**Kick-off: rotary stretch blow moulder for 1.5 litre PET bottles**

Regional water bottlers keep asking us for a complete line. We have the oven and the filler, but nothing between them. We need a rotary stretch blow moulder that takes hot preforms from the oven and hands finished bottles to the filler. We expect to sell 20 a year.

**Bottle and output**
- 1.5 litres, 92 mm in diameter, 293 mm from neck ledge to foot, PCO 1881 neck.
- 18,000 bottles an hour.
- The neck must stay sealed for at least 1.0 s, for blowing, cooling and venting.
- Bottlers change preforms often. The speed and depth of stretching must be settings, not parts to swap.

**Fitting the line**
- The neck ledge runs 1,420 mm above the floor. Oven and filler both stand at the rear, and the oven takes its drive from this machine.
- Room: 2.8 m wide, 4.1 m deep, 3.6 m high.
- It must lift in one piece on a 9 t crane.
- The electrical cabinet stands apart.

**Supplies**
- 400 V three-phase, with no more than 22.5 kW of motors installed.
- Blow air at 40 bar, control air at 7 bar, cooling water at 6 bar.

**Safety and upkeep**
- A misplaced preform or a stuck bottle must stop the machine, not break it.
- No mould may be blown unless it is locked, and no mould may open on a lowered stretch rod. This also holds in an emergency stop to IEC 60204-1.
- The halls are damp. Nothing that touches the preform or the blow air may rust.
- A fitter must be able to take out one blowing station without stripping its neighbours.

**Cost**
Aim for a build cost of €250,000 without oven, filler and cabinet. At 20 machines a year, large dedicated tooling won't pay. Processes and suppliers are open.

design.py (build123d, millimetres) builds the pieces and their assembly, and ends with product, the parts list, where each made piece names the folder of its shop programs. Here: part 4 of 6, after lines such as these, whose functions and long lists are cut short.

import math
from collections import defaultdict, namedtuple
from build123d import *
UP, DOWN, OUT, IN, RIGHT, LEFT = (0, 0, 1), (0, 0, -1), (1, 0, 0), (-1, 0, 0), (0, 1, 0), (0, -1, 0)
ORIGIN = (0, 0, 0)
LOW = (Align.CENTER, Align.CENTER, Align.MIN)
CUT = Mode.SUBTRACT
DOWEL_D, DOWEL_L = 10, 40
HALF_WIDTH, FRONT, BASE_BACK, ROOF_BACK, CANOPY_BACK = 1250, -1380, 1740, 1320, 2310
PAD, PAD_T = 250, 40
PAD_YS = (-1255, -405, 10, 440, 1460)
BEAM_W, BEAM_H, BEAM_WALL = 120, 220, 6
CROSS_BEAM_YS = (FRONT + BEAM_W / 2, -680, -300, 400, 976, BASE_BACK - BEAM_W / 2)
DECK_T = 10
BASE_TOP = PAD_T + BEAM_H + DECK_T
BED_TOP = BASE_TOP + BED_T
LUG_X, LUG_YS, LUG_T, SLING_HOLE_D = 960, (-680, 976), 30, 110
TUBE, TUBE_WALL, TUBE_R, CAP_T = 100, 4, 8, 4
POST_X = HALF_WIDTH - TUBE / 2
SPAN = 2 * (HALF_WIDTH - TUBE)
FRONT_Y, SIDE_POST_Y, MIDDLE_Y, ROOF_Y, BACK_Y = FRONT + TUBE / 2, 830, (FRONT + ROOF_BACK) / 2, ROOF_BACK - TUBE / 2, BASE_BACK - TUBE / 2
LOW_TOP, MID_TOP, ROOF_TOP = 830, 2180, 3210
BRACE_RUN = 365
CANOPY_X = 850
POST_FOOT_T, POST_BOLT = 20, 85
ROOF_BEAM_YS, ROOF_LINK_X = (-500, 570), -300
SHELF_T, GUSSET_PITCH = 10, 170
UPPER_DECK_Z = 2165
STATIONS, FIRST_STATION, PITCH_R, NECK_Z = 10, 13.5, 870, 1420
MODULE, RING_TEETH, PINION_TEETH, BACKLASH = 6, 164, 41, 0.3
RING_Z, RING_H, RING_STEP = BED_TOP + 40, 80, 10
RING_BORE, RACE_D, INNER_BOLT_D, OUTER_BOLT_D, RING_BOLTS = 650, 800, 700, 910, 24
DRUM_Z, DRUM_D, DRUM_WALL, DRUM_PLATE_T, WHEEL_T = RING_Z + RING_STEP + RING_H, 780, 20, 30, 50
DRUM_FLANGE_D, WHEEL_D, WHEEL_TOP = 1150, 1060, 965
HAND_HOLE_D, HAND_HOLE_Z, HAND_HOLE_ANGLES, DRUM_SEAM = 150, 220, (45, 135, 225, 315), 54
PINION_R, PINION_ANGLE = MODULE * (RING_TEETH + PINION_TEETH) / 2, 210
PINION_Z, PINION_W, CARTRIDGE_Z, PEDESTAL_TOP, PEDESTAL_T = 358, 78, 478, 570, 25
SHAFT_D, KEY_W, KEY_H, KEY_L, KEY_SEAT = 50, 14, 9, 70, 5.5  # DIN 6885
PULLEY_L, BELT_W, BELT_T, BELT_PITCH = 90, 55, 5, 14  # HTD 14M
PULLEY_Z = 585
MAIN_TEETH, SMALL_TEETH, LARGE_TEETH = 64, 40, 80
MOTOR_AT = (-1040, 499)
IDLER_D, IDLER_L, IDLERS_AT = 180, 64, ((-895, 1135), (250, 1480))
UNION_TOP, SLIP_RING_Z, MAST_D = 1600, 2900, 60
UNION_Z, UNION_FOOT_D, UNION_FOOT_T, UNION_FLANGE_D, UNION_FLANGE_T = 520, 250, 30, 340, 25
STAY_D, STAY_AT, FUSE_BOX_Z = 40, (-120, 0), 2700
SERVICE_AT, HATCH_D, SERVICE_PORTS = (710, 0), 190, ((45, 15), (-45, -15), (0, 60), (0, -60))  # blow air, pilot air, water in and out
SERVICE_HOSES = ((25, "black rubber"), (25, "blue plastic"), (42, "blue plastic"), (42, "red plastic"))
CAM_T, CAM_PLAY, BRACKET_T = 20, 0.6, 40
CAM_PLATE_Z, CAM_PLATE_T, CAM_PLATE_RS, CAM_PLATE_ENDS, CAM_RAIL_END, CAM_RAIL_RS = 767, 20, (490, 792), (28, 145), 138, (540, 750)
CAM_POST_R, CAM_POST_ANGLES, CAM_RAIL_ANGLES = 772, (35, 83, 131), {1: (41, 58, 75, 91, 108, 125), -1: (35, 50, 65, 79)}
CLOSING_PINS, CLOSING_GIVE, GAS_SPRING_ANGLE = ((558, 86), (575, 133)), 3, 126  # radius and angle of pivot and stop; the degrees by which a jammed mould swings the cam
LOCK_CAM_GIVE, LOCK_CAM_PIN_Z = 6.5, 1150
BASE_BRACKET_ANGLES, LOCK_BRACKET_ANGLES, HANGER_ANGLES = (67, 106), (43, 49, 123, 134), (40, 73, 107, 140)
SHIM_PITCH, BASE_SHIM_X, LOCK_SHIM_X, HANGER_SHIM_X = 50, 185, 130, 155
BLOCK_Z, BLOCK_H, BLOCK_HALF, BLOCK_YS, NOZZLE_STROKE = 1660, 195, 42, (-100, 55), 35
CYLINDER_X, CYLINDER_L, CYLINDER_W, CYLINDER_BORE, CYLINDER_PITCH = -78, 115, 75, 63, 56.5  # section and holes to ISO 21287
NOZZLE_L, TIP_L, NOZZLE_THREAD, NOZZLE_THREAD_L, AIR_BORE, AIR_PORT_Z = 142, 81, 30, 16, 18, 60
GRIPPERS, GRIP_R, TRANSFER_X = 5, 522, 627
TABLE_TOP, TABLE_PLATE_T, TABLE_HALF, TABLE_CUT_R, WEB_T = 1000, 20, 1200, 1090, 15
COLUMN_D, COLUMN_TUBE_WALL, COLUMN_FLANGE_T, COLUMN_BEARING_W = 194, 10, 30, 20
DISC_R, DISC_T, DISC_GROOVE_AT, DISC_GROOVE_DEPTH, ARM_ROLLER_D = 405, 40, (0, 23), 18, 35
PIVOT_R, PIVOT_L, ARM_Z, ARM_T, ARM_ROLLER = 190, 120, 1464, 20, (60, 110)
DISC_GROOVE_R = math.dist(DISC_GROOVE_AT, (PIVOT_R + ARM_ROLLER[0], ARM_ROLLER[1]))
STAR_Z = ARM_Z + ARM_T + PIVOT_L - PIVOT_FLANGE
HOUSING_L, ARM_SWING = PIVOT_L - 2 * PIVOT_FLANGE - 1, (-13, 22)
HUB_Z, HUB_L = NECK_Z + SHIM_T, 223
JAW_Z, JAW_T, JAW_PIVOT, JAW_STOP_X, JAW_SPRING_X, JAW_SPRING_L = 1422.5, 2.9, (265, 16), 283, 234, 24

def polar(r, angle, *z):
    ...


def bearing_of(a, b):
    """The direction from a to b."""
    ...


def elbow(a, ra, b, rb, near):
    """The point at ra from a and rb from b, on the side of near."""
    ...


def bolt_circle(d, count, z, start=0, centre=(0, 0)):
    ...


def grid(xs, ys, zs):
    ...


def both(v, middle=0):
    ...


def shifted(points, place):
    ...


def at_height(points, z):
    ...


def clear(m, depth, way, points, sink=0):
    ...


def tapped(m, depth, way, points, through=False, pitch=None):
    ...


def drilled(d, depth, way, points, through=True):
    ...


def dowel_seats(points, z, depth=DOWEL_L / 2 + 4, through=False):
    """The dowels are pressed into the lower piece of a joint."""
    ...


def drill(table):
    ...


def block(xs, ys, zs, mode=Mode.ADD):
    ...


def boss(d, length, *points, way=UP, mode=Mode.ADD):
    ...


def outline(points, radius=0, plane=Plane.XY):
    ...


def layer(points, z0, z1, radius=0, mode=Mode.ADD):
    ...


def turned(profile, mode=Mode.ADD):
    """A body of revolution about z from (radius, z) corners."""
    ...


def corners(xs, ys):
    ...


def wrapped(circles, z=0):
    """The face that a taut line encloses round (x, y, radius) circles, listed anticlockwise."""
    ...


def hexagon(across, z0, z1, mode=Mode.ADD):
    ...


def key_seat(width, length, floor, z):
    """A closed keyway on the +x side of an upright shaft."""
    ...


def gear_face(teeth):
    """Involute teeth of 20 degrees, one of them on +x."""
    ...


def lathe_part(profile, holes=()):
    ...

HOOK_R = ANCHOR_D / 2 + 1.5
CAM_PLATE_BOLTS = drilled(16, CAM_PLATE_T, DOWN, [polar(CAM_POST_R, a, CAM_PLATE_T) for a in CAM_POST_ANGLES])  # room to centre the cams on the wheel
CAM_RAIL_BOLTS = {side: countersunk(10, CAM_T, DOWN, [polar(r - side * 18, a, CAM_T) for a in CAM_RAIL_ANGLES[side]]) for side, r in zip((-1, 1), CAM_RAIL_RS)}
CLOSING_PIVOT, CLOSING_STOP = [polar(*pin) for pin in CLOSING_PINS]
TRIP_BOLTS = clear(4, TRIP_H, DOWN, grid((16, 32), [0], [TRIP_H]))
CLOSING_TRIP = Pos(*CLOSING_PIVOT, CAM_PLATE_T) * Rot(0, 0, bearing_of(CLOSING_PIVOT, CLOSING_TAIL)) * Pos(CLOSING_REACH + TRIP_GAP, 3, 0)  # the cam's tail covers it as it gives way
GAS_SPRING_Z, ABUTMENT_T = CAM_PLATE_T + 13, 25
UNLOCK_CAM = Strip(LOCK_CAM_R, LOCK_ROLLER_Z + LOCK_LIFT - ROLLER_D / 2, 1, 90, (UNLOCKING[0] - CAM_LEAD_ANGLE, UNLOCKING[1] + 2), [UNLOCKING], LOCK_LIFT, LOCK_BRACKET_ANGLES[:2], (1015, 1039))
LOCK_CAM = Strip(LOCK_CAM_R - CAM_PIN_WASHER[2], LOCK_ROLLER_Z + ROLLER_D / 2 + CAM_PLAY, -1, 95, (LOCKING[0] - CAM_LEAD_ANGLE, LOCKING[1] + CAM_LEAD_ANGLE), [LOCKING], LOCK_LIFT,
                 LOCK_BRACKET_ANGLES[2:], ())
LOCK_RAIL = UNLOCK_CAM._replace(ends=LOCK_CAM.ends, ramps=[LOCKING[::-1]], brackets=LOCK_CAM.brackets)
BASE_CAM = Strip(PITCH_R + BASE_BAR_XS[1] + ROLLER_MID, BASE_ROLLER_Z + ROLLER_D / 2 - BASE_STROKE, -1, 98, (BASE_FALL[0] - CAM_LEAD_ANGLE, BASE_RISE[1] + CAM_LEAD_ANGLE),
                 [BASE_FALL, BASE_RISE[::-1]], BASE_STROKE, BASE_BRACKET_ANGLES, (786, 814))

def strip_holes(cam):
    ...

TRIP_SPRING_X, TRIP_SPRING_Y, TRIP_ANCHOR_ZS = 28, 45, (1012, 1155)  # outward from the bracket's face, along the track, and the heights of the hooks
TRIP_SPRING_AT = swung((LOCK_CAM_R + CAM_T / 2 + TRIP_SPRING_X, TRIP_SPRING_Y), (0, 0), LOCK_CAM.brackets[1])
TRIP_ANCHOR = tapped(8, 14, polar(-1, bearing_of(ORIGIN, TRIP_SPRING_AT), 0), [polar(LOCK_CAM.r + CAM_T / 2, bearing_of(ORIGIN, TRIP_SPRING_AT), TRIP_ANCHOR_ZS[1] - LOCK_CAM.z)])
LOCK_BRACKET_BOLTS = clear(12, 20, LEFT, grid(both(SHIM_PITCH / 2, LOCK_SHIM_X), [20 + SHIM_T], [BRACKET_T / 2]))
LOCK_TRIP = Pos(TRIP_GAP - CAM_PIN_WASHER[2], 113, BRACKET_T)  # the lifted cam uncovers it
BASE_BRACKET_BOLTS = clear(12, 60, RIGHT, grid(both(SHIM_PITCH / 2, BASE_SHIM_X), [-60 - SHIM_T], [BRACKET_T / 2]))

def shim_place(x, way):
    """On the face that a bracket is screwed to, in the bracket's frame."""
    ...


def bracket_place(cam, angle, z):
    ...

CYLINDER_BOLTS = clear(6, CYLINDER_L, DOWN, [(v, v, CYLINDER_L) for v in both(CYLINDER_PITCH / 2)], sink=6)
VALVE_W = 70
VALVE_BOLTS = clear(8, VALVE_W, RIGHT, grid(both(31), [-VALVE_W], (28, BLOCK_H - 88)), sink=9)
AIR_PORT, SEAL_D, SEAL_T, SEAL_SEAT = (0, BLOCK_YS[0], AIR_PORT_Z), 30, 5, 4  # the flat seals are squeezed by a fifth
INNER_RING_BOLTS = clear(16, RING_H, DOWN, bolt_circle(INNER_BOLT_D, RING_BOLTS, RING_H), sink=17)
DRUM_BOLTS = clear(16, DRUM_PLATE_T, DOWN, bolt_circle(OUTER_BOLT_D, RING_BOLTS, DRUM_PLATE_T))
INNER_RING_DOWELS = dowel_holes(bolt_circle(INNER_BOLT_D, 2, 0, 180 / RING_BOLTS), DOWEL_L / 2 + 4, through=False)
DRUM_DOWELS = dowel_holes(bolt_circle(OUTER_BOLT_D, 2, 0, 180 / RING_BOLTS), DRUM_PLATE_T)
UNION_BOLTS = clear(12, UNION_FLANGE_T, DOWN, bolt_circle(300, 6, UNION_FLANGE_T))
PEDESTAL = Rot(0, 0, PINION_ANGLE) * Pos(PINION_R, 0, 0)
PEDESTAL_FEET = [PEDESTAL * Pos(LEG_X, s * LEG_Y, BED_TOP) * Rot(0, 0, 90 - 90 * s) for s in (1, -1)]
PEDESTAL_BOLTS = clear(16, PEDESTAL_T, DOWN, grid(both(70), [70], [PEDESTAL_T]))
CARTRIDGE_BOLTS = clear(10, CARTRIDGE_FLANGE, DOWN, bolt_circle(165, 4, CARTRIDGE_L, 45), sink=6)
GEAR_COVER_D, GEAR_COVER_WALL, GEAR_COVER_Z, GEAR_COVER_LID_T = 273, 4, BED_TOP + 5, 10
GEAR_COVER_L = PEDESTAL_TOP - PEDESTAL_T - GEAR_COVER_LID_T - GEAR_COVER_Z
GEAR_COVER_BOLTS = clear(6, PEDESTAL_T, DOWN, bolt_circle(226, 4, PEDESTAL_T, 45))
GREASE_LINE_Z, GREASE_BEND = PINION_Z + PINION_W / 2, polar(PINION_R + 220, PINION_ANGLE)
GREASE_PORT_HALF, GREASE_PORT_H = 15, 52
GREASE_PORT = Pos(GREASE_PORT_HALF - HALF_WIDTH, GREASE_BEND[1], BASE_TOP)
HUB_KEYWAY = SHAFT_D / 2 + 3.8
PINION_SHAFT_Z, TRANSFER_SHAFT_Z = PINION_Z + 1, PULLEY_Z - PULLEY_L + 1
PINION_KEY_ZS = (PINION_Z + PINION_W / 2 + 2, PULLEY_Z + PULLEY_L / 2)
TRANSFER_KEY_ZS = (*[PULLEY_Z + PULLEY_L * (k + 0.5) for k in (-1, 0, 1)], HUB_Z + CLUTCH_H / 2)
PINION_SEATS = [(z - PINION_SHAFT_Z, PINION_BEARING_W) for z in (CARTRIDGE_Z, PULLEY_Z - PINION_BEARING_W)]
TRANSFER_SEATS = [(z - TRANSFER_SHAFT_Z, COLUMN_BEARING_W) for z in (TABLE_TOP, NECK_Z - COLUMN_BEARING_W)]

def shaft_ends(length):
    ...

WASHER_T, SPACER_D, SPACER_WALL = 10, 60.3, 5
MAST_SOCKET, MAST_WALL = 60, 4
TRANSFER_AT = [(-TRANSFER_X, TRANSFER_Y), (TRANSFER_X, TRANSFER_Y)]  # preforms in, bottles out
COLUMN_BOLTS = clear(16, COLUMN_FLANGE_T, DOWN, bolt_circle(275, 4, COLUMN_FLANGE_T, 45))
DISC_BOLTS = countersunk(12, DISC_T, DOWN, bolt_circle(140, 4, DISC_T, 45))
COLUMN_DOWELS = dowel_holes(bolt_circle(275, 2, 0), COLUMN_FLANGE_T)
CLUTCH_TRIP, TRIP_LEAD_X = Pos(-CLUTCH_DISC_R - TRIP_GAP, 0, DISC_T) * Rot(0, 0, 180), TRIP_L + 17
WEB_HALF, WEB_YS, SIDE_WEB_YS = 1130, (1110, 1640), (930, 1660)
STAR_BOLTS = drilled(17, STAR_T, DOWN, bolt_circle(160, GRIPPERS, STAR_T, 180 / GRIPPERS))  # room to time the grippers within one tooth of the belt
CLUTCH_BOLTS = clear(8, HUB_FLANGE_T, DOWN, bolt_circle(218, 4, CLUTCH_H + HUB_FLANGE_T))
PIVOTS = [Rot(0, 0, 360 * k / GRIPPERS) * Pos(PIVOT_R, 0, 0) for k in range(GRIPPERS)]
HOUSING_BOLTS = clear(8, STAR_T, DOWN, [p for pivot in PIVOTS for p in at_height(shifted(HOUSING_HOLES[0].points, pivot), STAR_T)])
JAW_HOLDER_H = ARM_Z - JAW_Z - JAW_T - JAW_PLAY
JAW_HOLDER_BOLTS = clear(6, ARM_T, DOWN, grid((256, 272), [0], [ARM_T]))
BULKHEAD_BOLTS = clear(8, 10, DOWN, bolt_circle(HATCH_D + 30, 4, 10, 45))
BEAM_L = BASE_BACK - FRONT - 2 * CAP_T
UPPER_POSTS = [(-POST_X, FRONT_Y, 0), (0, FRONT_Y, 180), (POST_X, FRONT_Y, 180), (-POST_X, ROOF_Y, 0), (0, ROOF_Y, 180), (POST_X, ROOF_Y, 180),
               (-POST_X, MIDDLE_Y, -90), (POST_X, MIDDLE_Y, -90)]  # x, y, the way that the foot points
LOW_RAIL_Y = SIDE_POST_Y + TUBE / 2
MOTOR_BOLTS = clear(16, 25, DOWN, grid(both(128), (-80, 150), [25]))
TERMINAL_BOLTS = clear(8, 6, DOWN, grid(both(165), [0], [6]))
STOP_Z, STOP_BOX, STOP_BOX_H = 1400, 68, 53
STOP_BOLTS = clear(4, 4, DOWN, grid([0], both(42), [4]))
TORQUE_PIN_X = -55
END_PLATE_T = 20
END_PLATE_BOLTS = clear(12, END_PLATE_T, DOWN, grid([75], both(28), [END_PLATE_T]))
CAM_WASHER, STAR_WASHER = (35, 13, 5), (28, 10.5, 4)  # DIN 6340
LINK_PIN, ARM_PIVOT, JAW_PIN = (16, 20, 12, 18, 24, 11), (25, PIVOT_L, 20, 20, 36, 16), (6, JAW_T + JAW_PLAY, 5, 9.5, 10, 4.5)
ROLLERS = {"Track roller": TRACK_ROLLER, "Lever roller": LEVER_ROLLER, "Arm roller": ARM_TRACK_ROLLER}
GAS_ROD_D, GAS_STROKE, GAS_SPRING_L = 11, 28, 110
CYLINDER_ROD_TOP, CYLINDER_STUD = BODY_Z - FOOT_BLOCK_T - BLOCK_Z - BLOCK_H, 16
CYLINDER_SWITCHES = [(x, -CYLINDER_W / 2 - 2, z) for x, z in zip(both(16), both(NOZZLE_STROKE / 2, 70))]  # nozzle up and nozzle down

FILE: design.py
def make_cylinder_body():
    half, r = CYLINDER_W / 2, CYLINDER_BORE / 2
    with BuildPart() as body:
        layer(corners(both(half), both(half)), 0, CYLINDER_L, 8)
        with PolarLocations(half, 4), Locations((0, -16), (0, 16)):
            Box(6, 5, CYLINDER_L, align=LOW, mode=CUT)  # sensor grooves
        for x, y, z in CYLINDER_SWITCHES:
            block(both(2.5, x), (y, 3 - half), both(14, z))
        turned([(0, 80 - NOZZLE_STROKE), (r, 80 - NOZZLE_STROKE), (r, 95), (8.05, 95), (8.05, CYLINDER_L), (0, CYLINDER_L)], CUT)
        drill([CYLINDER_BOLTS])
    return body.part


def make_cylinder_rod():
    """Its thread sets the nozzle's height; the lock nut is drawn as one with it"""
    top, r = CYLINDER_ROD_TOP, CYLINDER_BORE / 2 - 0.05
    with BuildPart() as rod:
        turned([(0, 80), (r, 80), (r, 95), (8, 95), (8, top - 8), (6, top - 8), (6, top + CYLINDER_STUD), (0, top + CYLINDER_STUD)])
        hexagon(19, top - 6, top)
    return rod.part


PILOTS_L, PRE_BLOW_PORT, CUSHION_OUTLET, BLOW_PORT = 64, (0, -24, BLOCK_H), (-10, -34, 0), (-76, -40, BLOCK_H + 3)
VALVE_PORTS = grid([-BLOCK_HALF], BLOW_PORT[1:2], (140, 80))  # blow air in from the supply plate, and exhaust back to its silencer
PILOT_BOLTS = clear(6, PILOTS_L, OUT, [(-BLOCK_HALF - PILOTS_L, -16, 48), (-BLOCK_HALF - PILOTS_L, -61, 172)], sink=6)
PILOT_THREADS = tapped(6, 15, OUT, shifted(PILOT_BOLTS.points, Pos(PILOTS_L, 0, 0)))


def make_valve_body():
    with BuildPart() as valve:
        block(both(BLOCK_HALF), (-VALVE_W, 0), (0, BLOCK_H))
        covers = grid([0], [-VALVE_W], (68, 148))
        boss(66, 3, *covers, way=LEFT)
        boss(52, 6, *covers, way=LEFT)
        boss(10, 9, *covers, way=LEFT)
        boss(26, 3, (0, -VALVE_W, 18), way=LEFT)  # cover of the cushion's valve
        drill([VALVE_BOLTS, PILOT_THREADS, drilled(16, 30, LEFT, [(0, 0, AIR_PORT_Z)]), drilled(16, 20, OUT, VALVE_PORTS), drilled(18, 12, DOWN, [PRE_BLOW_PORT]),
               drilled(12, 12, UP, [CUSHION_OUTLET]), drilled(6, 8, DOWN, [(-14, -44, BLOCK_H)]), drilled(7, 8, RIGHT, grid(both(31), [-VALVE_W], [BLOCK_H - 12]))])
    return valve.part


def make_valve_pilots():
    with BuildPart() as pilots:
        layer(corners((-BLOCK_HALF - PILOTS_L, -BLOCK_HALF), (-VALVE_W, -2)), 15, BLOCK_H - 5, 3)
        for z in (45, 95, 155):
            block((-98, -52), (-VALVE_W - 26, -VALVE_W), both(17, z))
            block((-92, -62), (-VALVE_W - 50, -VALVE_W - 26), both(13, z))
            boss(14, 8, (-77, -VALVE_W - 50, z), way=LEFT)
        boss(34, 8, BLOW_PORT, way=DOWN)  # G3/4 blow air
        boss(40, 55, (*BLOW_PORT[:2], 15), way=DOWN)  # silencer
        drill([PILOT_BOLTS, drilled(19, 68, DOWN, [BLOW_PORT]), drilled(19, 130, UP, [(*BLOW_PORT[:2], -40)]), drilled(16, 34, IN, VALVE_PORTS), drilled(SEAL_D, SEAL_SEAT, IN, VALVE_PORTS)])
    return pilots.part


def raceway(gap):
    r, z = RACE_D / 2 + gap, (RING_H + RING_STEP) / 2
    return [(r, z - 12), (r + 12, z), (r, z + 12)]


OUTER_RING_HOLES = [tapped(16, 36, DOWN, at_height(DRUM_BOLTS.points, RING_STEP + RING_H)), dowel_seats(DRUM_DOWELS.points, RING_STEP + RING_H)]


def make_slewing_inner_ring():
    return lathe_part([(RING_BORE / 2, 0), (RACE_D / 2, 0), *raceway(0), (RACE_D / 2, RING_H), (RING_BORE / 2, RING_H)], [INNER_RING_BOLTS, INNER_RING_DOWELS])


def make_slewing_gear_ring():
    with BuildPart() as part:
        extrude(Pos(0, 0, RING_STEP) * gear_face(RING_TEETH).rotate(Axis.Z, PINION_ANGLE), RING_H, dir=UP)
        turned([(0, 0), (RACE_D / 2 + 0.1, 0), *raceway(0.1), (RACE_D / 2 + 0.1, 100), (0, 100)], CUT)
        drill(OUTER_RING_HOLES)
    return part.part


MOTOR_COLLAR = PULLEY_Z - BED_TOP


def make_gear_motor():
    """The output shaft is z, and the motor lies along -y."""
    axis = 132
    with BuildPart() as motor:
        layer(corners(both(150), (-110, 180)), 0, 25, 10)
        layer(corners(both(95), (-110, 180)), 25, 232, 20)
        for y in (-40, 35, 110):
            block(both(107), both(7, y), (25, 225))
        layer(corners(both(108), (-110, 180)), 212, 232, 12)
        boss(170, MOTOR_COLLAR - 5)
        for s in (1, -1):  # bolt heads of the gearbox's side covers
            boss(18, 8, *grid([s * 95], (-72, -2, 72, 142), (60, 185)), way=(s, 0, 0))
        boss(16, 8, *[(x, -165, axis + z) for x, z, _ in bolt_circle(205, 4, 0, 45)], way=RIGHT)  # and of the motor's flange
        boss(160, 60, (0, -110, axis), way=LEFT)
        boss(236, 16, (0, -165, axis), way=LEFT)
        for y, length, w, h, r in ((181, 350, 110, 118, 80), (531, 25, 115, 123, 75), (560, 165, 115, 125, 65)):  # stator, end shield, cowl over brake and encoder
            extrude(outline(corners(both(w), both(h, axis)), r, Plane.XZ.offset(y)), length, dir=LEFT)
        fillet(motor.faces().sort_by(Axis.Y)[0].edges(), 22)
        boss(200, 10, (0, -553, axis), way=LEFT)
        layer(corners(both(62), (-560, -410)), 240, 335, 14)  # terminal box
        layer(corners(both(65), (-563, -407)), 335, 350, 16)
        turned([(0, 99.9), (40.05, 99.9), (40.05, 200.1), (30.05, 200.1), (30.05, MOTOR_COLLAR), (0, MOTOR_COLLAR)], CUT)
        with BuildSketch():
            with Locations(*[p[:2] for p in MOTOR_BOLTS.points]):
                SlotOverall(36, MOTOR_BOLTS.d, rotation=90)  # to tension the main belt
        extrude(amount=MOTOR_BOLTS.depth, mode=CUT)
    return motor.part


MOTOR_SHAFT_TOP = MOTOR_COLLAR + 2 * PULLEY_L - 1
MOTOR_KEY_ZS = TRANSFER_KEY_ZS[1:3]


def make_gear_motor_shaft():
    with BuildPart() as shaft:
        turned([(0, 100), (40, 100), (40, 200), (30, 200), (30, MOTOR_COLLAR), (SHAFT_D / 2, MOTOR_COLLAR), (SHAFT_D / 2, MOTOR_SHAFT_TOP), (0, MOTOR_SHAFT_TOP)])
        for z in MOTOR_KEY_ZS:
            key_seat(KEY_W, KEY_L, SHAFT_D / 2 - KEY_SEAT, z - BED_TOP)
        drill(shaft_ends(MOTOR_SHAFT_TOP)[1:])
    return shaft.part


def pitch_radius(teeth):
    return teeth * BELT_PITCH / (2 * math.pi)


def make_pulley(teeth):
    """Pulleys and belts are drawn to their pitch line, without teeth"""
    r, (low, high) = pitch_radius(teeth), both(BELT_W / 2 + 5, PULLEY_L / 2)
    half = [(SHAFT_D / 2, 0), (34, 0), (45, 8), (45, 30), (r - 20, 30), (r - 20, low - 3), (r + 7, low - 3), (r + 7, low), (r, low)]
    with BuildPart() as pulley:
        turned(half + [(x, PULLEY_L - z) for x, z in reversed(half)])
        block((0, HUB_KEYWAY), both(KEY_W / 2), (0, PULLEY_L), CUT)
    return pulley.part


MAIN_BELT = [(*MOTOR_AT, pitch_radius(MAIN_TEETH)), (*polar(PINION_R, PINION_ANGLE), pitch_radius(MAIN_TEETH))]
INFEED_BELT = [(*MOTOR_AT, pitch_radius(SMALL_TEETH)), (*TRANSFER_AT[0], pitch_radius(LARGE_TEETH)), (*IDLERS_AT[0], IDLER_D / 2)]
OUTFEED_BELT = [*[(*at, pitch_radius(LARGE_TEETH)) for at in TRANSFER_AT], (*IDLERS_AT[1], IDLER_D / 2)]


def make_belt(wheels):
    with BuildPart() as belt:
        extrude(wrapped([(x, y, r + BELT_T) for x, y, r in wheels]), BELT_W / 2, both=True)
        extrude(wrapped(wheels), BELT_W / 2, both=True, mode=CUT)
    return belt.part


UNION_H, UNION_HEAD_R, UNION_FOOT = UNION_TOP - WHEEL_TOP, 90, UNION_Z - WHEEL_TOP  # from the rotor's flange


def mast_clamp(z):
    return [tapped(10, 17, polar(-1, a, 0), [polar(45, a, z)], True) for a in (0, 90)]


UNION_ROTOR_HOLES = mast_clamp(UNION_H - 20)
SLIP_RING_H = ROOF_TOP - TUBE - (SHELF_T + LINK_PIN[1]) / 2 - SLIP_RING_Z
SLIP_STATOR_HOLES = [tapped(12, 22, DOWN, [(TORQUE_PIN_X, 0, SLIP_RING_H)])]


def make_union_stator():
    low, high = UNION_FOOT, UNION_FOOT + UNION_FOOT_T
    with BuildPart() as stator:
        turned([(0, low), (UNION_FOOT_D / 2, low), (UNION_FOOT_D / 2, high), (95, high), (95, -20), (50.1, -20), (50.1, -59.9), (60.1, -59.9), (60.1, low + 59.9), (0, low + 59.9)])
        extrude(wrapped([(x, 0, STAY_D / 2 + 1) for x in (STAY_AT[0] - 30, STAY_AT[0] + 3)], low), UNION_FOOT_T, dir=UP, mode=CUT)  # the fork for the stay
    return stator.part


def make_union_rotor():
    low, top, socket, r = UNION_FOOT + 60, UNION_H, MAST_D / 2 + 0.05, UNION_FLANGE_D / 2
    return lathe_part([(0, low), (60, low), (60, -60), (50, -60), (50, 0), (r, 0), (r, UNION_FLANGE_T), (50, UNION_FLANGE_T), (50, top - 220), (UNION_HEAD_R, top - 220), (UNION_HEAD_R, top - 40),
                       (45, top - 40), (45, top), (socket, top), (socket, top - MAST_SOCKET), (0, top - MAST_SOCKET)], [UNION_BOLTS, *UNION_ROTOR_HOLES])


FUSE_BOX_R, FUSE_BOX_H = 150, 170


def make_fuse_box():
    bore = MAST_D / 2 + 0.05
    return lathe_part([(bore, 0), (45, 0), (45, 36), (FUSE_BOX_R, 36), (FUSE_BOX_R, FUSE_BOX_H - 15), (FUSE_BOX_R + 2, FUSE_BOX_H - 15), (FUSE_BOX_R + 2, FUSE_BOX_H), (bore, FUSE_BOX_H)], mast_clamp(20))


def make_slip_ring_rotor():
    socket = MAST_D / 2 + 0.05
    return lathe_part([(socket, 0), (45, 0), (45, 36), (75, 36), (75, 70), (30, 70), (30, 90), (40, 90), (40, 160), (0, 160), (0, MAST_SOCKET), (socket, MAST_SOCKET)], mast_clamp(20))


def make_slip_ring_stator():
    return lathe_part([(30.1, 74), (75, 74), (75, SLIP_RING_H), (0, SLIP_RING_H), (0, 160.1), (40.1, 160.1), (40.1, 89.9), (30.1, 89.9)], SLIP_STATOR_HOLES)


def make_bulkhead():
    with BuildPart() as bulkhead:
        boss(HATCH_D + 55, BULKHEAD_BOLTS.depth)
        for at, (d, _) in zip(SERVICE_PORTS, SERVICE_HOSES):
            boss(d + 8, 40, (*at, 0))
            boss(d - 8, 40, (*at, 0), mode=CUT)
        drill([BULKHEAD_BOLTS])
    return bulkhead.part


TERMINAL_BOX_H = 130


def make_terminal_box():
    with BuildPart() as box:
        layer(corners(both(178), both(40)), 0, 6, 6)
        layer(corners(both(148), both(73)), 0, TERMINAL_BOX_H - 15, 8)
        layer(corners(both(150), both(75)), TERMINAL_BOX_H - 15, TERMINAL_BOX_H, 10)
        block((-110, -20), (70, 98), (25, 75))  # socket for the cabinet's cable
        drill([TERMINAL_BOLTS])
    return box.part


def make_earth_stud():
    with BuildPart() as stud:
        boss(8, 32, (0, 0, -9))
        boss(16, 5, (0, 0, 6))  # ring terminal between washers
        for z in (0, 11):
            hexagon(13, z, z + 6)
    return stud.part


def make_stop_button():
    with BuildPart() as button:
        layer(corners(both(15), both(50)), 0, STOP_BOLTS.depth, 5)
        layer(corners(both(STOP_BOX / 2), both(STOP_BOX / 2)), 0, STOP_BOX_H, 6)
        turned([(r, z + STOP_BOX_H) for r, z in ((0, 0), (15, 0), (15, 14), (10, 14), (10, 24), (20, 24), (20, 32), (14, 38), (0, 38))])
        drill([STOP_BOLTS])
    return button.part


# ---------------------------------------------------------------- Assembly plan
PLACES, BODIES = defaultdict(list), defaultdict(list, frame=[])
JOINS, JOINTS, STOPS, LOOPS, COUPLES, FOLLOWERS, SPRINGS, DRIVES, TOOLS, CABLES = [], [], [], [], [], [], [], [], [], []
ALONG_X, ALONG_Y, TURNED_OVER = Rot(0, 90, 0), Rot(-90, 0, 0), Rot(180, 0, 0)


def against(way):
    return tuple(-v for v in way)


def facing(point, way):
    return Plane(origin=point, z_dir=way).location


def turned_about(centre, angle):
    return Pos(*centre) * Rot(0, 0, angle) * Pos(*centre).inverse()


def spot(place, point):
    return [round(v, 4) for v in (place * Pos(*point)).position]


def heading(place, way):
    return [round(v, 7) for v in (place * Pos(*way)).position - place.position]


class Bench:
    """A group that is put together step by step. Places and ways are given in the group's own frame."""

    def __init__(self, name, frame=Location(), body="frame"):
        self.name, self.frame, self.body, self.steps = name, frame, body, []

    def aside(self, name, frame=Location(), body=None):
        return Bench(f"{self.name} {name}", self.frame * frame, body or self.body)

    def copy(self, piece, place, body):
        PLACES[piece].append(self.frame * place)
        name = f"{piece}-{len(PLACES[piece])}"
        BODIES[body or self.body].append(name)
        return name

    def step(self, names, way, travel, path=None):
        move = {"path": [heading(self.frame, leg) for leg in path]} if path else {"from": heading(self.frame, way), "travel": travel}
        self.steps.append({"put": list(names), **(move if any("put" in s for s in self.steps) else {})})

    def put(self, piece, place=Location(), way=UP, travel=60, body=None, path=None, **joins):
        """One copy, or a list of copies that don't touch; weld=, press= or clamp= names what it is joined to."""
        names = [self.copy(piece, p, body) for p in (place if isinstance(place, list) else [place])]
        self.step(names, way, travel, path)
        for kind, others in joins.items():
            JOINS.extend([name, other, kind] for name in names for other in (others if isinstance(others, list) else [others]))
        return names if isinstance(place, list) else names[0]

    def unit(self, parts, way=UP, travel=60):
        """The parts of one bought unit: (piece, place, body)."""
        names = [self.copy(*part) for part in parts]
        self.step(names, way, travel)
        return names

    def bearing(self, name, place, turning, way, housing):
        outer, inner = self.unit([(f"{name} outer ring", place, None), (f"{name} inner ring", place, turning)], way)
        JOINS.append([outer, housing, "press"])
        return inner

    def screws(self, m, length, holes, place=Location(), body=None, kind="Screw", singly=False, room=5):
        """singly: they stand round something, and each is brought in by a step of its own."""
        back = against(holes.way)
        seats = [place * facing(p, back) * Pos(0, 0, -holes.sink) for p in holes.points]
        for batch in seats if singly else [seats]:
            self.put(f"{kind} M{m}x{length}", batch, heading(place, back), length + holes.sink + room, body)

    def dowels(self, holes, place, seat, body=None):
        """They are pressed in by half their length, under the holes of the piece that comes next."""
        self.put("Dowel 10x40", [place * Pos(*p) * Pos(0, 0, -DOWEL_L / 2) for p in holes.points], UP, DOWEL_L, body, press=seat)

    def trip_switch(self, place):
        self.put("Trip switch", place, heading(place, UP), 30)
        self.screws(4, 20, TRIP_BOLTS, place)

    def roller(self, piece, place, wall):
        """A track roller through a wall, with its nut behind; thread lock keeps the nut."""
        _, _, m, stud, _ = ROLLERS[piece]
        name = self.put(piece, place, heading(place, UP))
        self.put(f"Roller nut M{m}", place * Pos(0, 0, -wall - m / 2), heading(place, DOWN), stud - wall + 1)
        return name

    def take(self, group, way=UP, travel=60, path=None):
        self.steps.append({"group": group.name, "steps": group.steps})
        self.step([f"@{group.name}"], way, travel, path)

    def joint(self, name, kind, on, at, **more):
        """An axis is upright unless it is given; a body has the name of its joint."""
        JOINTS.append({"name": name, "type": kind, "on": on, "moves": name, "at": spot(self.frame, at), "axis": list(UP), **more})


def cable(d, finish, *marks):
    CABLES.append({"d": d, "finish": finish, "through": list(marks)})


def mark(body, place, point, way):
    return [body, spot(place, point), heading(place, Vector(way).normalized())]


def run(body, place, radius, *points):
    """Marks along straight runs with round corners."""
    points = [Vector(p) for p in points]
    ways = [(b - a).normalized() for a, b in zip(points, points[1:])]
    marks = [mark(body, place, points[0], ways[0])]
    for corner, before, after in zip(points[1:], ways, ways[1:]):
        reach = radius * math.tan(math.radians(before.get_angle(after)) / 2)
        marks += [mark(body, place, corner - before * reach, before), mark(body, place, corner + after * reach, after)]
    return marks + [mark(body, place, points[-1], ways[-1])]


def weld_base(machine):
    beam_z = PAD_T + BEAM_H / 2
    left, right = [Pos(s * (HALF_WIDTH - BEAM_W / 2), FRONT + CAP_T, beam_z) * ALONG_Y * Rot(0, 0, 90 - 90 * s) for s in (-1, 1)]
    sides = [machine.put("Side beam", left)]
    back = machine.put("Side beam back", left, OUT, weld=sides[0])
    crosses = machine.put("Cross beam", [Pos(BEAM_W - HALF_WIDTH, y, beam_z) * ALONG_X for y in CROSS_BEAM_YS], OUT, weld=back)
    back = machine.put("Side beam back", right, OUT, weld=crosses)
    sides.append(machine.put("Side beam", right, OUT, weld=back))
    for place, side in zip((left, right), sides):
        machine.put("Beam cap", place * Pos(0, 0, -CAP_T), LEFT, weld=side)
        machine.put("Beam cap", place * Pos(0, 0, BEAM_L), RIGHT, weld=side)
    for x, side in zip(both(HALF_WIDTH - PAD / 2), sides):
        machine.put("Foot pad", [Pos(x, y, 0) for y in PAD_YS], (math.copysign(1, x), 0, 0), PAD, weld=side)
    machine.put("Foot pad", Pos(0, FRONT + PAD / 2, 0), LEFT, PAD, weld=crosses[0])
    machine.put("Foot pad", Pos(0, BASE_BACK - PAD / 2, 0), RIGHT, PAD, weld=crosses[-1])
    decks = [machine.put("Base deck", place, weld=[side, *crosses]) for place, side in zip((Pos(0, 0, BASE_TOP) * Rot(0, 180, 0), Pos(0, 0, BASE_TOP - DECK_T)), sides)]
    bed = machine.put("Bed plate", Pos(0, 0, BASE_TOP), weld=decks)
    machine.put("Ring seat", Pos(0, 0, BED_TOP), weld=bed)
    machine.put("Union stay", Pos(*STAY_AT, BED_TOP), weld=bed)
    machine.put("Bed pad", Pos(480, -380, BED_TOP), weld=bed)
    machine.put("Deck pad", Pos(885, -1000, BASE_TOP), weld=decks[1])
    machine.put("Grease port", GREASE_PORT, weld=decks[0])
    machine.put("Cam post", [Pos(*polar(CAM_POST_R, a, BED_TOP)) for a in CAM_POST_ANGLES], weld=bed)
    for x, deck in zip(both(LUG_X), decks):
        machine.put("Lifting lug", [Pos(x - LUG_T / 2, y, BASE_TOP) * Plane.YZ.location for y in LUG_YS], weld=deck)
    return decks


def cap_side_rail(bench, rail, x, z):
    bench.put("Tube cap", Pos(x, FRONT, z) * ALONG_Y, LEFT, weld=rail)
    bench.put("Tube cap", Pos(x, ROOF_BACK - CAP_T, z) * ALONG_Y, RIGHT, weld=rail)


def rail_ends(place):
    """The faces between which a rail lies, each looking at the other."""
    return place, place * Pos(0, 0, SPAN) * TURNED_OVER


def bolt_rail(bench, place, supports, way):
    """A cross rail with an end plate on each end, bolted to pads on its two supports."""
    rail = bench.aside(f"rail {len(PLACES['Bolted rail']) + 1}")
    tube = rail.put("Bolted rail", place * Pos(0, 0, 2 * END_PLATE_T))
    for end, support in zip(rail_ends(place), supports):
        bench.put("Rail end pad", end, heading(end, UP), weld=support)
        rail.put("Rail end plate", end * Pos(0, 0, END_PLATE_T), heading(end, DOWN), weld=tube)
    bench.take(rail, way, 200)
    for end in rail_ends(place):
        bench.screws(12, 35, END_PLATE_BOLTS, end * Pos(0, 0, END_PLATE_T))
    return tube

def weld_lower_frame(machine, decks):
    low, mid = LOW_TOP - TUBE / 2, MID_TOP - TUBE / 2
    corner_posts, low_rails, mid_rails = [], [], []
    for s, deck in zip((-1, 1), decks):
        x, outward = s * POST_X, (s, 0, 0)
        corner = machine.put("Main post", Pos(x, FRONT_Y, BASE_TOP), weld=deck)
        post = machine.put("Main post" if s < 0 else "Button post", Pos(x, SIDE_POST_Y, BASE_TOP), weld=deck)
        stub = machine.put("Short post", Pos(x, BACK_Y, BASE_TOP), weld=deck)
        machine.put("Brace", Plane((x, LOW_RAIL_Y + BRACE_RUN, BASE_TOP), (0, 1, 1), (0, -1, 1)).location * Pos(0, 0, -TUBE), outward, 150, weld=[deck, post])
        low_rails.append(machine.put("Left low rail" if s < 0 else "Right low rail", Pos(x, LOW_RAIL_Y, low) * ALONG_Y, outward, 150, weld=[post, stub]))
        machine.put("Tube cap", Pos(x, BASE_BACK - CAP_T, low) * ALONG_Y, RIGHT, weld=low_rails[-1])
        mid_rails.append(machine.put("Mid side rail" if s < 0 else "Right mid rail", Pos(x, FRONT + CAP_T, mid) * ALONG_Y, weld=[corner, post]))
        cap_side_rail(machine, mid_rails[-1], x, mid)
        machine.put("Brace", Plane((x, SIDE_POST_Y - TUBE / 2, MID_TOP - TUBE - BRACE_RUN), (0, -1, -1), (0, -1, 1)).location * Pos(0, 0, -TUBE), outward, 150, weld=[post, mid_rails[-1]])
        corner_posts.append(corner)
    front_stub, back_stub = machine.put("Short post", [Pos(0, y, BASE_TOP) for y in (FRONT_Y, BACK_Y)], weld=decks)
    JOINS.append([bolt_rail(machine, Pos(-SPAN / 2, FRONT_Y, low) * ALONG_X * Rot(0, 0, 180), corner_posts, LEFT), front_stub, "weld"])
    machine.put("Back rail", Pos(-SPAN / 2, BACK_Y, low) * ALONG_X, RIGHT, 150, weld=[*low_rails, back_stub])
    _, rear = machine.put("Mid rail", [Pos(-SPAN / 2, y, mid) * ALONG_X for y in (FRONT_Y, ROOF_Y)], UP, 150, weld=mid_rails)
    machine.put("Upper deck", Pos(0, 0, UPPER_DECK_Z + DECK_T) * Rot(0, 180, 0), weld=[rear, mid_rails[0]])
    machine.put("Upper deck", Pos(0, 0, UPPER_DECK_Z), weld=[rear, mid_rails[1]])
    beams = machine.put("Canopy beam", [Pos(x, ROOF_BACK, mid) * ALONG_Y for x in (-CANOPY_X, 0, CANOPY_X)], RIGHT, weld=rear)
    end = CANOPY_X + TUBE / 2
    rail = machine.put("Canopy rail", Pos(CAP_T - end, CANOPY_BACK - TUBE / 2, mid) * ALONG_X, RIGHT, weld=beams)
    for x, way in ((-end, IN), (end - CAP_T, OUT)):
        machine.put("Tube cap", Pos(x, CANOPY_BACK - TUBE / 2, mid) * ALONG_X, way, weld=rail)


def weld_roof():
    roof, z = Bench("roof"), ROOF_TOP - TUBE / 2
    sides = [roof.put("Roof side rail", Pos(-POST_X, FRONT + CAP_T, z) * ALONG_Y * Rot(0, 0, 180))]
    front, back = roof.put("Cross rail", [Pos(-SPAN / 2, y, z) * ALONG_X for y in (FRONT_Y, ROOF_Y)], OUT, weld=sides[0])
    sides.append(roof.put("Roof side rail", Pos(POST_X, FRONT + CAP_T, z) * ALONG_Y, OUT, weld=[front, back]))
    beams = [bolt_rail(roof, Pos(-SPAN / 2, y, z) * ALONG_X * Rot(0, 0, -90), sides, UP) for y in ROOF_BEAM_YS]
    link = roof.put("Roof link", Pos(ROOF_LINK_X, ROOF_BEAM_YS[0] + TUBE / 2, z) * ALONG_Y, UP, 150, weld=beams)
    under = ROOF_TOP - TUBE
    roof.put("Torque arm", Pos(0, 0, under - SHELF_T), DOWN, weld=link)
    for s, side in zip((-1, 1), sides):
        cap_side_rail(roof, side, s * POST_X, z)
        for y in LUG_YS:
            place = Pos(s * SPAN / 2, y, under) * Rot(0, 0, 90 - 90 * s)
            shelf = roof.put("Roof shelf", place * Pos(0, 0, -SHELF_T), DOWN, weld=side)
            roof.put("Roof gusset", [place * Pos(0, v + SHELF_T / 2, 0) * Rot(90, 0, 0) for v in both(GUSSET_PITCH / 2)], UP, 150, weld=[shelf, side])
    for x, y, angle in UPPER_POSTS:
        post = roof.put("Cable post" if (x, y) == (POST_X, FRONT_Y) else "Upper post", Pos(x, y, MID_TOP + POST_FOOT_T), DOWN, weld=sides[x > 0] if x else (front, back)[y > 0])
        roof.put("Post foot", Pos(x, y, MID_TOP) * Rot(0, 0, angle), DOWN, weld=post)
    return roof


END_BOLT = clear(16, WASHER_T, DOWN, [(0, 0, WASHER_T)])


def close_shaft(bench, piece, z, way, body):
    """The keys carry the torque; the end screw goes in with thread lock."""
    place = facing((0, 0, z), way)
    bench.put(piece, place, way, body=body)
    bench.screws(16, 40, END_BOLT, place, body)


def key_shaft(bench, zs, body):
    bench.put("Key 14x9x70", [Pos(SHAFT_D / 2 - KEY_SEAT, 0, z) for z in zs], OUT, 20, body)


def build_wheel(machine):
    ring_place, wheel, union = Pos(0, 0, RING_Z), Pos(0, 0, WHEEL_TOP - WHEEL_T), Pos(0, 0, WHEEL_TOP)
    machine.dowels(INNER_RING_DOWELS, ring_place, "Ring seat-1")
    _, gear = machine.unit([("Slewing inner ring", ring_place, None), ("Slewing gear ring", ring_place, "carousel")], UP, 2000)
    machine.screws(16, 90, INNER_RING_BOLTS, ring_place)
    machine.dowels(DRUM_DOWELS, Pos(0, 0, DRUM_Z), gear, "carousel")
    drum = Bench("drum", body="carousel")
    flange = drum.put("Drum flange", Pos(0, 0, DRUM_Z))
    shell = drum.put("Drum shell", Pos(0, 0, DRUM_Z + DRUM_PLATE_T) * Rot(0, 0, DRUM_SEAM), weld=flange)
    drum.put("Wheel plate", wheel, weld=shell)
    machine.take(drum, UP, 2000)
    machine.screws(16, 60, DRUM_BOLTS, Pos(0, 0, DRUM_Z), "carousel", singly=True)
    machine.unit([("Rotary union stator", union, None), ("Rotary union rotor", union, "carousel")], UP, 2000)
    machine.screws(12, 50, UNION_BOLTS, union, "carousel", singly=True)
    machine.joint("carousel", "hinge", "frame", (0, 0, RING_Z + RING_H / 2))


def fit_shaft(bench, pieces, body, shaft_z, seats, housing):
    """The upper bearing is pressed on the shaft by its inner ring and into its seat by its outer; the lower one follows from below and slides in its seat."""
    piece, bearing, spacer_piece = pieces
    (low, width), (high, _) = [(shaft_z + z, width) for z, width in seats]
    spindle = bench.aside("shaft", body=body)
    shaft = spindle.put(piece, Pos(0, 0, shaft_z))
    outer, inner = spindle.unit([(f"{bearing} outer ring", Pos(0, 0, high), "frame"), (f"{bearing} inner ring", Pos(0, 0, high), body)], UP, 260)
    spindle.put(spacer_piece, Pos(0, 0, low + width), DOWN, high - shaft_z + 10)
    bench.take(spindle, UP, high - shaft_z + 60)
    _, lower = bench.unit([(f"{bearing} outer ring", Pos(0, 0, low), "frame"), (f"{bearing} inner ring", Pos(0, 0, low), body)], DOWN, low - shaft_z + 40)
    JOINS.extend([[outer, housing, "press"], [inner, shaft, "press"], [lower, shaft, "press"]])


def build_main_drive(machine):
    pedestal = Bench("pedestal", PEDESTAL)
    top = pedestal.put("Pedestal top", Pos(0, 0, PEDESTAL_TOP - PEDESTAL_T))
    for foot in PEDESTAL_FEET:
        place = PEDESTAL.inverse() * foot
        leg = pedestal.put("Pedestal leg", place * Pos(0, 0, PEDESTAL_T), DOWN, weld=top)
        pedestal.put("Pedestal foot", place, DOWN, weld=leg)
    seat = Pos(0, 0, CARTRIDGE_Z)
    cartridge = pedestal.put("Bearing cartridge", seat, UP, 120)
    pedestal.screws(10, 35, CARTRIDGE_BOLTS, seat)
    fit_shaft(pedestal, ("Pinion shaft", "Bearing 6310", "Pinion spacer"), "pinion", PINION_SHAFT_Z, PINION_SEATS, cartridge)
    pedestal.put("Pinion collar", Pos(0, 0, PINION_Z + PINION_W), DOWN, 180, "pinion")
    key_shaft(pedestal, PINION_KEY_ZS, "pinion")
    cover = pedestal.aside("gear cover")
    lid = cover.put("Gear cover lid", Pos(0, 0, GEAR_COVER_Z + GEAR_COVER_L))
    cover.put("Gear cover", Pos(0, 0, GEAR_COVER_Z), DOWN, weld=lid)
    pedestal.take(cover, DOWN, 200)
    pedestal.screws(6, 35, GEAR_COVER_BOLTS, Pos(0, 0, PEDESTAL_TOP - PEDESTAL_T), singly=True)
    pinion = pedestal.put("Pinion", Pos(0, 0, PINION_Z), DOWN, 180, "pinion")
    close_shaft(pedestal, "End washer", PINION_Z, DOWN, "pinion")
    driven = pedestal.put("Pulley 64", Pos(0, 0, PULLEY_Z), UP, 100, "pinion")
    close_shaft(pedestal, "End washer", PULLEY_Z + PULLEY_L, UP, "pinion")
    machine.take(pedestal, path=[polar(130, PINION_ANGLE, 0), (0, 0, 2000)])
    for foot in PEDESTAL_FEET:
        machine.screws(16, 60, PEDESTAL_BOLTS, foot)
    machine.put("Grease nipple", GREASE_PORT * facing((-GREASE_PORT_HALF, 0, GREASE_PORT_H), IN), IN)
    low = BASE_TOP + GREASE_PORT_H
    cable(6, "black plastic", *run("frame", Location(), 30, polar(PINION_R + GEAR_COVER_D / 2, PINION_ANGLE, GREASE_LINE_Z), (*GREASE_BEND, GREASE_LINE_Z), (*GREASE_BEND, low),
                                   (2 * GREASE_PORT_HALF - HALF_WIDTH, GREASE_BEND[1], low)))
    pedestal.joint("pinion", "hinge", "frame", (0, 0, CARTRIDGE_Z))
    COUPLES.append({"follows": "pinion", "drive": "carousel", "ratio": -RING_TEETH / PINION_TEETH, "between": [pinion, "Slewing gear ring-1"]})

    motor = Bench("gear motor", Pos(*MOTOR_AT))
    parts = motor.unit([("Gear motor", Pos(0, 0, BED_TOP), None), ("Gear motor shaft", Pos(0, 0, BED_TOP), "motor")])
    key_shaft(motor, MOTOR_KEY_ZS, "motor")
    driver = motor.put("Pulley 64", Pos(0, 0, PULLEY_Z), UP, 200, "motor")
    small = motor.put("Pulley 40", Pos(0, 0, PULLEY_Z + PULLEY_L), UP, 100, "motor")
    close_shaft(motor, "Pulley cap", PULLEY_Z + 2 * PULLEY_L, UP, "motor")
    machine.take(motor, path=[(0, 0, 20), (-500, 0, 0)])
    machine.screws(16, 60, MOTOR_BOLTS, Pos(*MOTOR_AT, BED_TOP), singly=True)
    motor.joint("motor", "hinge", "frame", (0, 0, PULLEY_Z))
    lay_belt(machine, "Main belt", 0, "motor", "pinion", [driver, driven], 1)
    # 7.5 kW at 1450 rpm is 49 N m; 11 : 1 in the gearbox and 4 : 1 at the ring, at 92 %
    DRIVES.append({"joint": "carousel", "by": parts, "rated": 2000, "peak": 3600, "speed": 198, "brake": True})
    return small


def lay_belt(machine, piece, level, follows, drive, pulleys, ratio):
    belt = machine.copy(piece, Pos(0, 0, PULLEY_Z + PULLEY_L * (level + 0.5)), None)
    machine.steps.append({"put": [belt], "in_place": "wound"})
    COUPLES.append({"follows": follows, "drive": drive, "between": pulleys, "belt": belt, "ratio": ratio})
    return belt


def build_gripper(wheel, k, phase):
    """One arm: its roller runs in the cam's groove, and two sprung jaws snap over the neck."""
    angle, name = phase + 360 * k / GRIPPERS, f"{wheel.body} arm {k + 1}"
    pivot = polar(PIVOT_R, angle)
    roller_at = elbow(pivot, math.hypot(*ARM_ROLLER), DISC_GROOVE_AT, DISC_GROOVE_R, polar(PIVOT_R, angle + 45))
    swing = math.remainder(bearing_of(pivot, roller_at) - bearing_of(ORIGIN, ARM_ROLLER) - angle, 360)
    arm = wheel.aside(f"arm {k + 1}", PIVOTS[k] * Rot(0, 0, swing), name)
    arm.joint(name, "hinge", wheel.body, (0, 0, ARM_Z + ARM_T), range=[end - swing for end in ARM_SWING])
    arm.put("Gripper arm", Pos(0, 0, ARM_Z))
    roller = arm.roller("Arm roller", facing((*ARM_ROLLER, ARM_Z), DOWN), ARM_T)
    holder = arm.put("Jaw holder", Pos(JAW_PIVOT[0], 0, ARM_Z - JAW_HOLDER_H), DOWN)
    arm.screws(6, 30, JAW_HOLDER_BOLTS, Pos(0, 0, ARM_Z))
    stop = arm.put("Jaw stop pin", Pos(JAW_STOP_X, 0, JAW_Z), DOWN, press=holder)
    seats = []
    for s, side in ((1, "left"), (-1, "right")):
        body, at = f"{name} {side} jaw", (JAW_PIVOT[0], s * JAW_PIVOT[1])
        jaw = arm.put("Gripper jaw", Pos(*at, JAW_Z) if s > 0 else Pos(*at, JAW_Z + JAW_T) * TURNED_OVER, (0, s, 0), 40, body)
        arm.put("Jaw pin", facing((*at, ARM_Z - JAW_HOLDER_H), DOWN), DOWN, 25)
        if s > 0:
            spring = arm.put("Jaw spring", Pos(JAW_SPRING_X, -JAW_SPRING_L / 2, JAW_Z + JAW_T / 2) * ALONG_Y, LEFT)
        arm.joint(body, "hinge", name, (*at, JAW_Z), range=sorted([0, s * 5]))
        STOPS.append({"joint": body, "at": 0, "between": [jaw, stop]})
        seats.append([body, spot(arm.frame, (JAW_SPRING_X, s * JAW_SPRING_L / 2, JAW_Z + JAW_T / 2))])
    SPRINGS.append({"copy": spring, "from": seats[0], "to": seats[1]})
    return arm, roller


def build_transfer_wheel(table, body, at, pulleys):
    meets = bearing_of(ORIGIN, at)
    column = table.aside(body, Pos(*at))
    foot = column.put("Column foot", Pos(0, 0, TABLE_TOP))
    tube = column.put("Column tube", Pos(0, 0, TABLE_TOP + COLUMN_FLANGE_T), weld=foot)
    toward = Rot(0, 0, meets + 180)
    head = column.put("Column head", toward * Pos(0, 0, NECK_Z - COLUMN_FLANGE_T), weld=tube)
    phase = (meets - FIRST_STATION) * STATIONS / GRIPPERS  # a gripper meets each mould
    wheel = column.aside("rotor", toward * Rot(0, 0, phase), body)
    wheel.steps = column.steps
    fit_shaft(wheel, ("Transfer shaft", "Bearing 6210", "Column spacer"), body, TRANSFER_SHAFT_Z, TRANSFER_SEATS, head)
    wheel.put("Hub shim", Pos(0, 0, NECK_Z), UP, 250)
    key_shaft(wheel, TRANSFER_KEY_ZS[-1:], body)
    disc = toward * Pos(0, 0, NECK_Z)
    cam = column.put("Transfer cam", disc, UP, 250)
    column.screws(12, 60, DISC_BOLTS, disc, kind="Countersunk screw", singly=True)
    column.trip_switch(disc * CLUTCH_TRIP)
    column.joint(body, "hinge", "frame", (0, 0, NECK_Z))

    wheel.put("Safety clutch", Pos(0, 0, HUB_Z), UP, 250)
    wheel.put("Transfer hub", Pos(0, 0, HUB_Z), UP, 150)
    wheel.screws(8, 25, CLUTCH_BOLTS, Pos(0, 0, HUB_Z), singly=True)
    star = wheel.aside("star")
    star.put("Star plate", Pos(0, 0, STAR_Z))
    housings = star.put("Pivot housing", [p * Pos(0, 0, STAR_Z - HOUSING_L) for p in PIVOTS], DOWN)
    star.screws(8, 35, HOUSING_BOLTS, Pos(0, 0, STAR_Z))
    for k, (pivot, housing) in enumerate(zip(PIVOTS, housings)):
        star.put("Pivot bush", pivot * Pos(0, 0, STAR_Z) * TURNED_OVER, UP, press=housing)
        star.put("Pivot bush", pivot * Pos(0, 0, STAR_Z - HOUSING_L), DOWN, press=housing)
        arm, roller = build_gripper(wheel, k, phase)
        star.take(arm, DOWN)
        star.put("Arm pivot", pivot * Pos(0, 0, ARM_Z + ARM_T), UP, 160, arm.body)
        FOLLOWERS.append({"joint": arm.body, "between": [roller, cam], "pushed": True})
    wheel.take(star, UP, 250)
    wheel.put("Star washer", [Pos(x, y, STAR_Z + z) for x, y, z in STAR_BOLTS.points])
    wheel.screws(10, 40, STAR_BOLTS, Pos(0, 0, STAR_Z + STAR_WASHER[2]))
    close_shaft(wheel, "Hub cap", HUB_Z + HUB_L, UP, body)
    table.dowels(COLUMN_DOWELS, Pos(*at, TABLE_TOP), "Table top-1")
    table.take(column, UP, 1000)
    table.screws(16, 50, COLUMN_BOLTS, Pos(*at, TABLE_TOP), singly=True)

    below = Bench(body, wheel.frame, body)
    below.steps = table.steps
    below.put("Shaft spacer", Pos(0, 0, PULLEY_Z + 2 * PULLEY_L), DOWN, 520)
    names = []
    for piece, z in zip(pulleys, TRANSFER_KEY_ZS[2::-1]):
        if piece != "Pulley spacer":
            key_shaft(below, [z], body)
        names.append(below.put(piece, Pos(0, 0, z - PULLEY_L / 2), DOWN, 300))
    close_shaft(below, "End washer", PULLEY_Z - PULLEY_L, DOWN, body)
    return names


def fit_strip(bench, piece, cam):
    place, middle = Pos(0, 0, cam.z), sum(cam.ends) / 2
    bench.put(piece, place, polar(-1, middle, 0), 80)
    for holes in strip_holes(cam):
        bench.screws(10, 35, holes, place, kind="Countersunk screw")


def fit_lock_cam(table):
    body, (pivot, stop) = "lock cam", [bracket_place(UNLOCK_CAM, angle, TABLE_TOP) for angle in LOCK_CAM.brackets]
    seat, inward = facing((0, LOCK_CAM_PIN_Z - TABLE_TOP, BRACKET_T / 2), IN), heading(pivot, IN)
    table.put("Cam pin washer", pivot * seat, inward)
    strip = table.aside(body, Pos(0, 0, LOCK_CAM.z), body)
    cam = strip.put("Lock cam")
    strip.put("Spring anchor", facing(TRIP_ANCHOR.points[0], against(TRIP_ANCHOR.way)), against(TRIP_ANCHOR.way))
    table.take(strip, inward, 80)
    _, pin = [table.put("Cam pin", place * seat, heading(place, IN)) for place in (pivot, stop)]
    table.put("Spring anchor", stop * facing((TRIP_SPRING_X, TRIP_ANCHOR_ZS[0] - TABLE_TOP, 0), DOWN), heading(stop, DOWN))
    low, high = [[*TRIP_SPRING_AT, z + v] for z, v in zip(TRIP_ANCHOR_ZS, (HOOK_R, -HOOK_R))]
    SPRINGS.append({"copy": table.put("Lock cam spring", Pos(*low), heading(stop, DOWN)), "from": ["frame", low], "to": [body, high]})
    table.trip_switch(stop * LOCK_TRIP)
    table.joint(body, "hinge", "frame", polar(LOCK_CAM.r, LOCK_CAM.brackets[0], LOCK_CAM_PIN_Z), axis=heading(pivot, OUT), range=[0, LOCK_CAM_GIVE])
    STOPS.append({"joint": body, "at": 0, "between": [cam, pin]})


def fit_mould_cams(machine):
    place, rails, cams = Pos(0, 0, CAM_PLATE_Z), Pos(0, 0, CAM_PLATE_Z + CAM_PLATE_T), Bench("mould cams")
    toward = place * Rot(0, 0, GAS_SPRING_ANGLE)
    cams.put("Spring abutment", toward, weld=cams.put("Cam plate", place))
    for piece, side in (("Opening cam", 1), ("Braking cam", -1)):
        cams.put(piece, rails)
        cams.screws(10, 35, CAM_RAIL_BOLTS[side], rails, kind="Countersunk screw")
    cam = cams.put("Closing cam", rails, body="closing cam")
    pins = [rails * Pos(*at) for at in (CLOSING_PIVOT, CLOSING_STOP)]
    cams.put("Cam pin washer", [pin * Pos(0, 0, CAM_T) for pin in pins])
    _, stop = cams.put("Cam pin", pins)
    tip, inward = toward * facing((CAM_RAIL_RS[0] - 0.02, 0, GAS_SPRING_Z), IN), heading(toward, IN)
    _, rod = cams.unit([("Gas spring", tip, None), ("Gas spring rod", tip, "gas spring")], inward, GAS_SPRING_L)
    cams.trip_switch(place * CLOSING_TRIP)
    cams.joint("closing cam", "hinge", "frame", spot(pins[0], (0, 0, CAM_T / 2)), range=[0, CLOSING_GIVE], holds_by=[rod, cam])
    cams.joint("gas spring", "slide", "frame", spot(tip, (0, 0, GAS_STROKE)), axis=inward, range=[0, GAS_STROKE])
    FOLLOWERS.append({"joint": "gas spring", "between": [rod, cam], "toward": -1})
    STOPS.append({"joint": "closing cam", "at": 0, "between": [cam, stop]})
    machine.take(cams, path=[(0, 0, 5), polar(200, CAM_POST_ANGLES[1], 0), (0, 0, 1000)])
    machine.put("Cam washer", [rails * Pos(x, y, 0) for x, y, _ in CAM_PLATE_BOLTS.points])
    machine.screws(12, 40, CAM_PLATE_BOLTS, Pos(0, 0, CAM_PLATE_Z + CAM_WASHER[2]))


def build_transfer():
    table = Bench("transfer")
    bottom = table.put("Table bottom", Pos(0, 0, LOW_TOP))
    z = LOW_TOP + TABLE_PLATE_T
    webs = table.put("Table web", [Pos(0, y, z) for y in WEB_YS], weld=bottom)
    webs += table.put("Table side web", [Pos(x, SIDE_WEB_YS[0], z) for x in both(WEB_HALF + WEB_T / 2)], UP, 150, weld=bottom)
    table.put("Table top", Pos(0, 0, TABLE_TOP - TABLE_PLATE_T), weld=webs)
    for piece, cam in (("Unlock cam", UNLOCK_CAM), ("Lock rail", LOCK_RAIL)):
        for place in [bracket_place(cam, angle, TABLE_TOP) for angle in cam.brackets]:
            table.put("Cam shim", place * shim_place(LOCK_SHIM_X, RIGHT))
            table.put("Lock cam bracket", place)
            table.screws(12, 40, LOCK_BRACKET_BOLTS, place)
        fit_strip(table, piece, cam)
    fit_lock_cam(table)
    for angle in BASE_BRACKET_ANGLES:
        place = bracket_place(BASE_CAM, angle, LOW_TOP)
        table.put("Cam shim", place * shim_place(BASE_SHIM_X, LEFT), DOWN)
        table.put("Base cam bracket", place, DOWN)
        table.screws(12, 80, BASE_BRACKET_BOLTS, place)
    fit_strip(table, "Base cam", BASE_CAM)
    infeed = build_transfer_wheel(table, "infeed", TRANSFER_AT[0], ("Pulley 80", "Pulley 80", "Pulley 40"))  # the lowest drives the oven
    outfeed = build_transfer_wheel(table, "outfeed", TRANSFER_AT[1], ("Pulley spacer", "Pulley 80", "Pulley spacer"))
    return table, infeed, outfeed
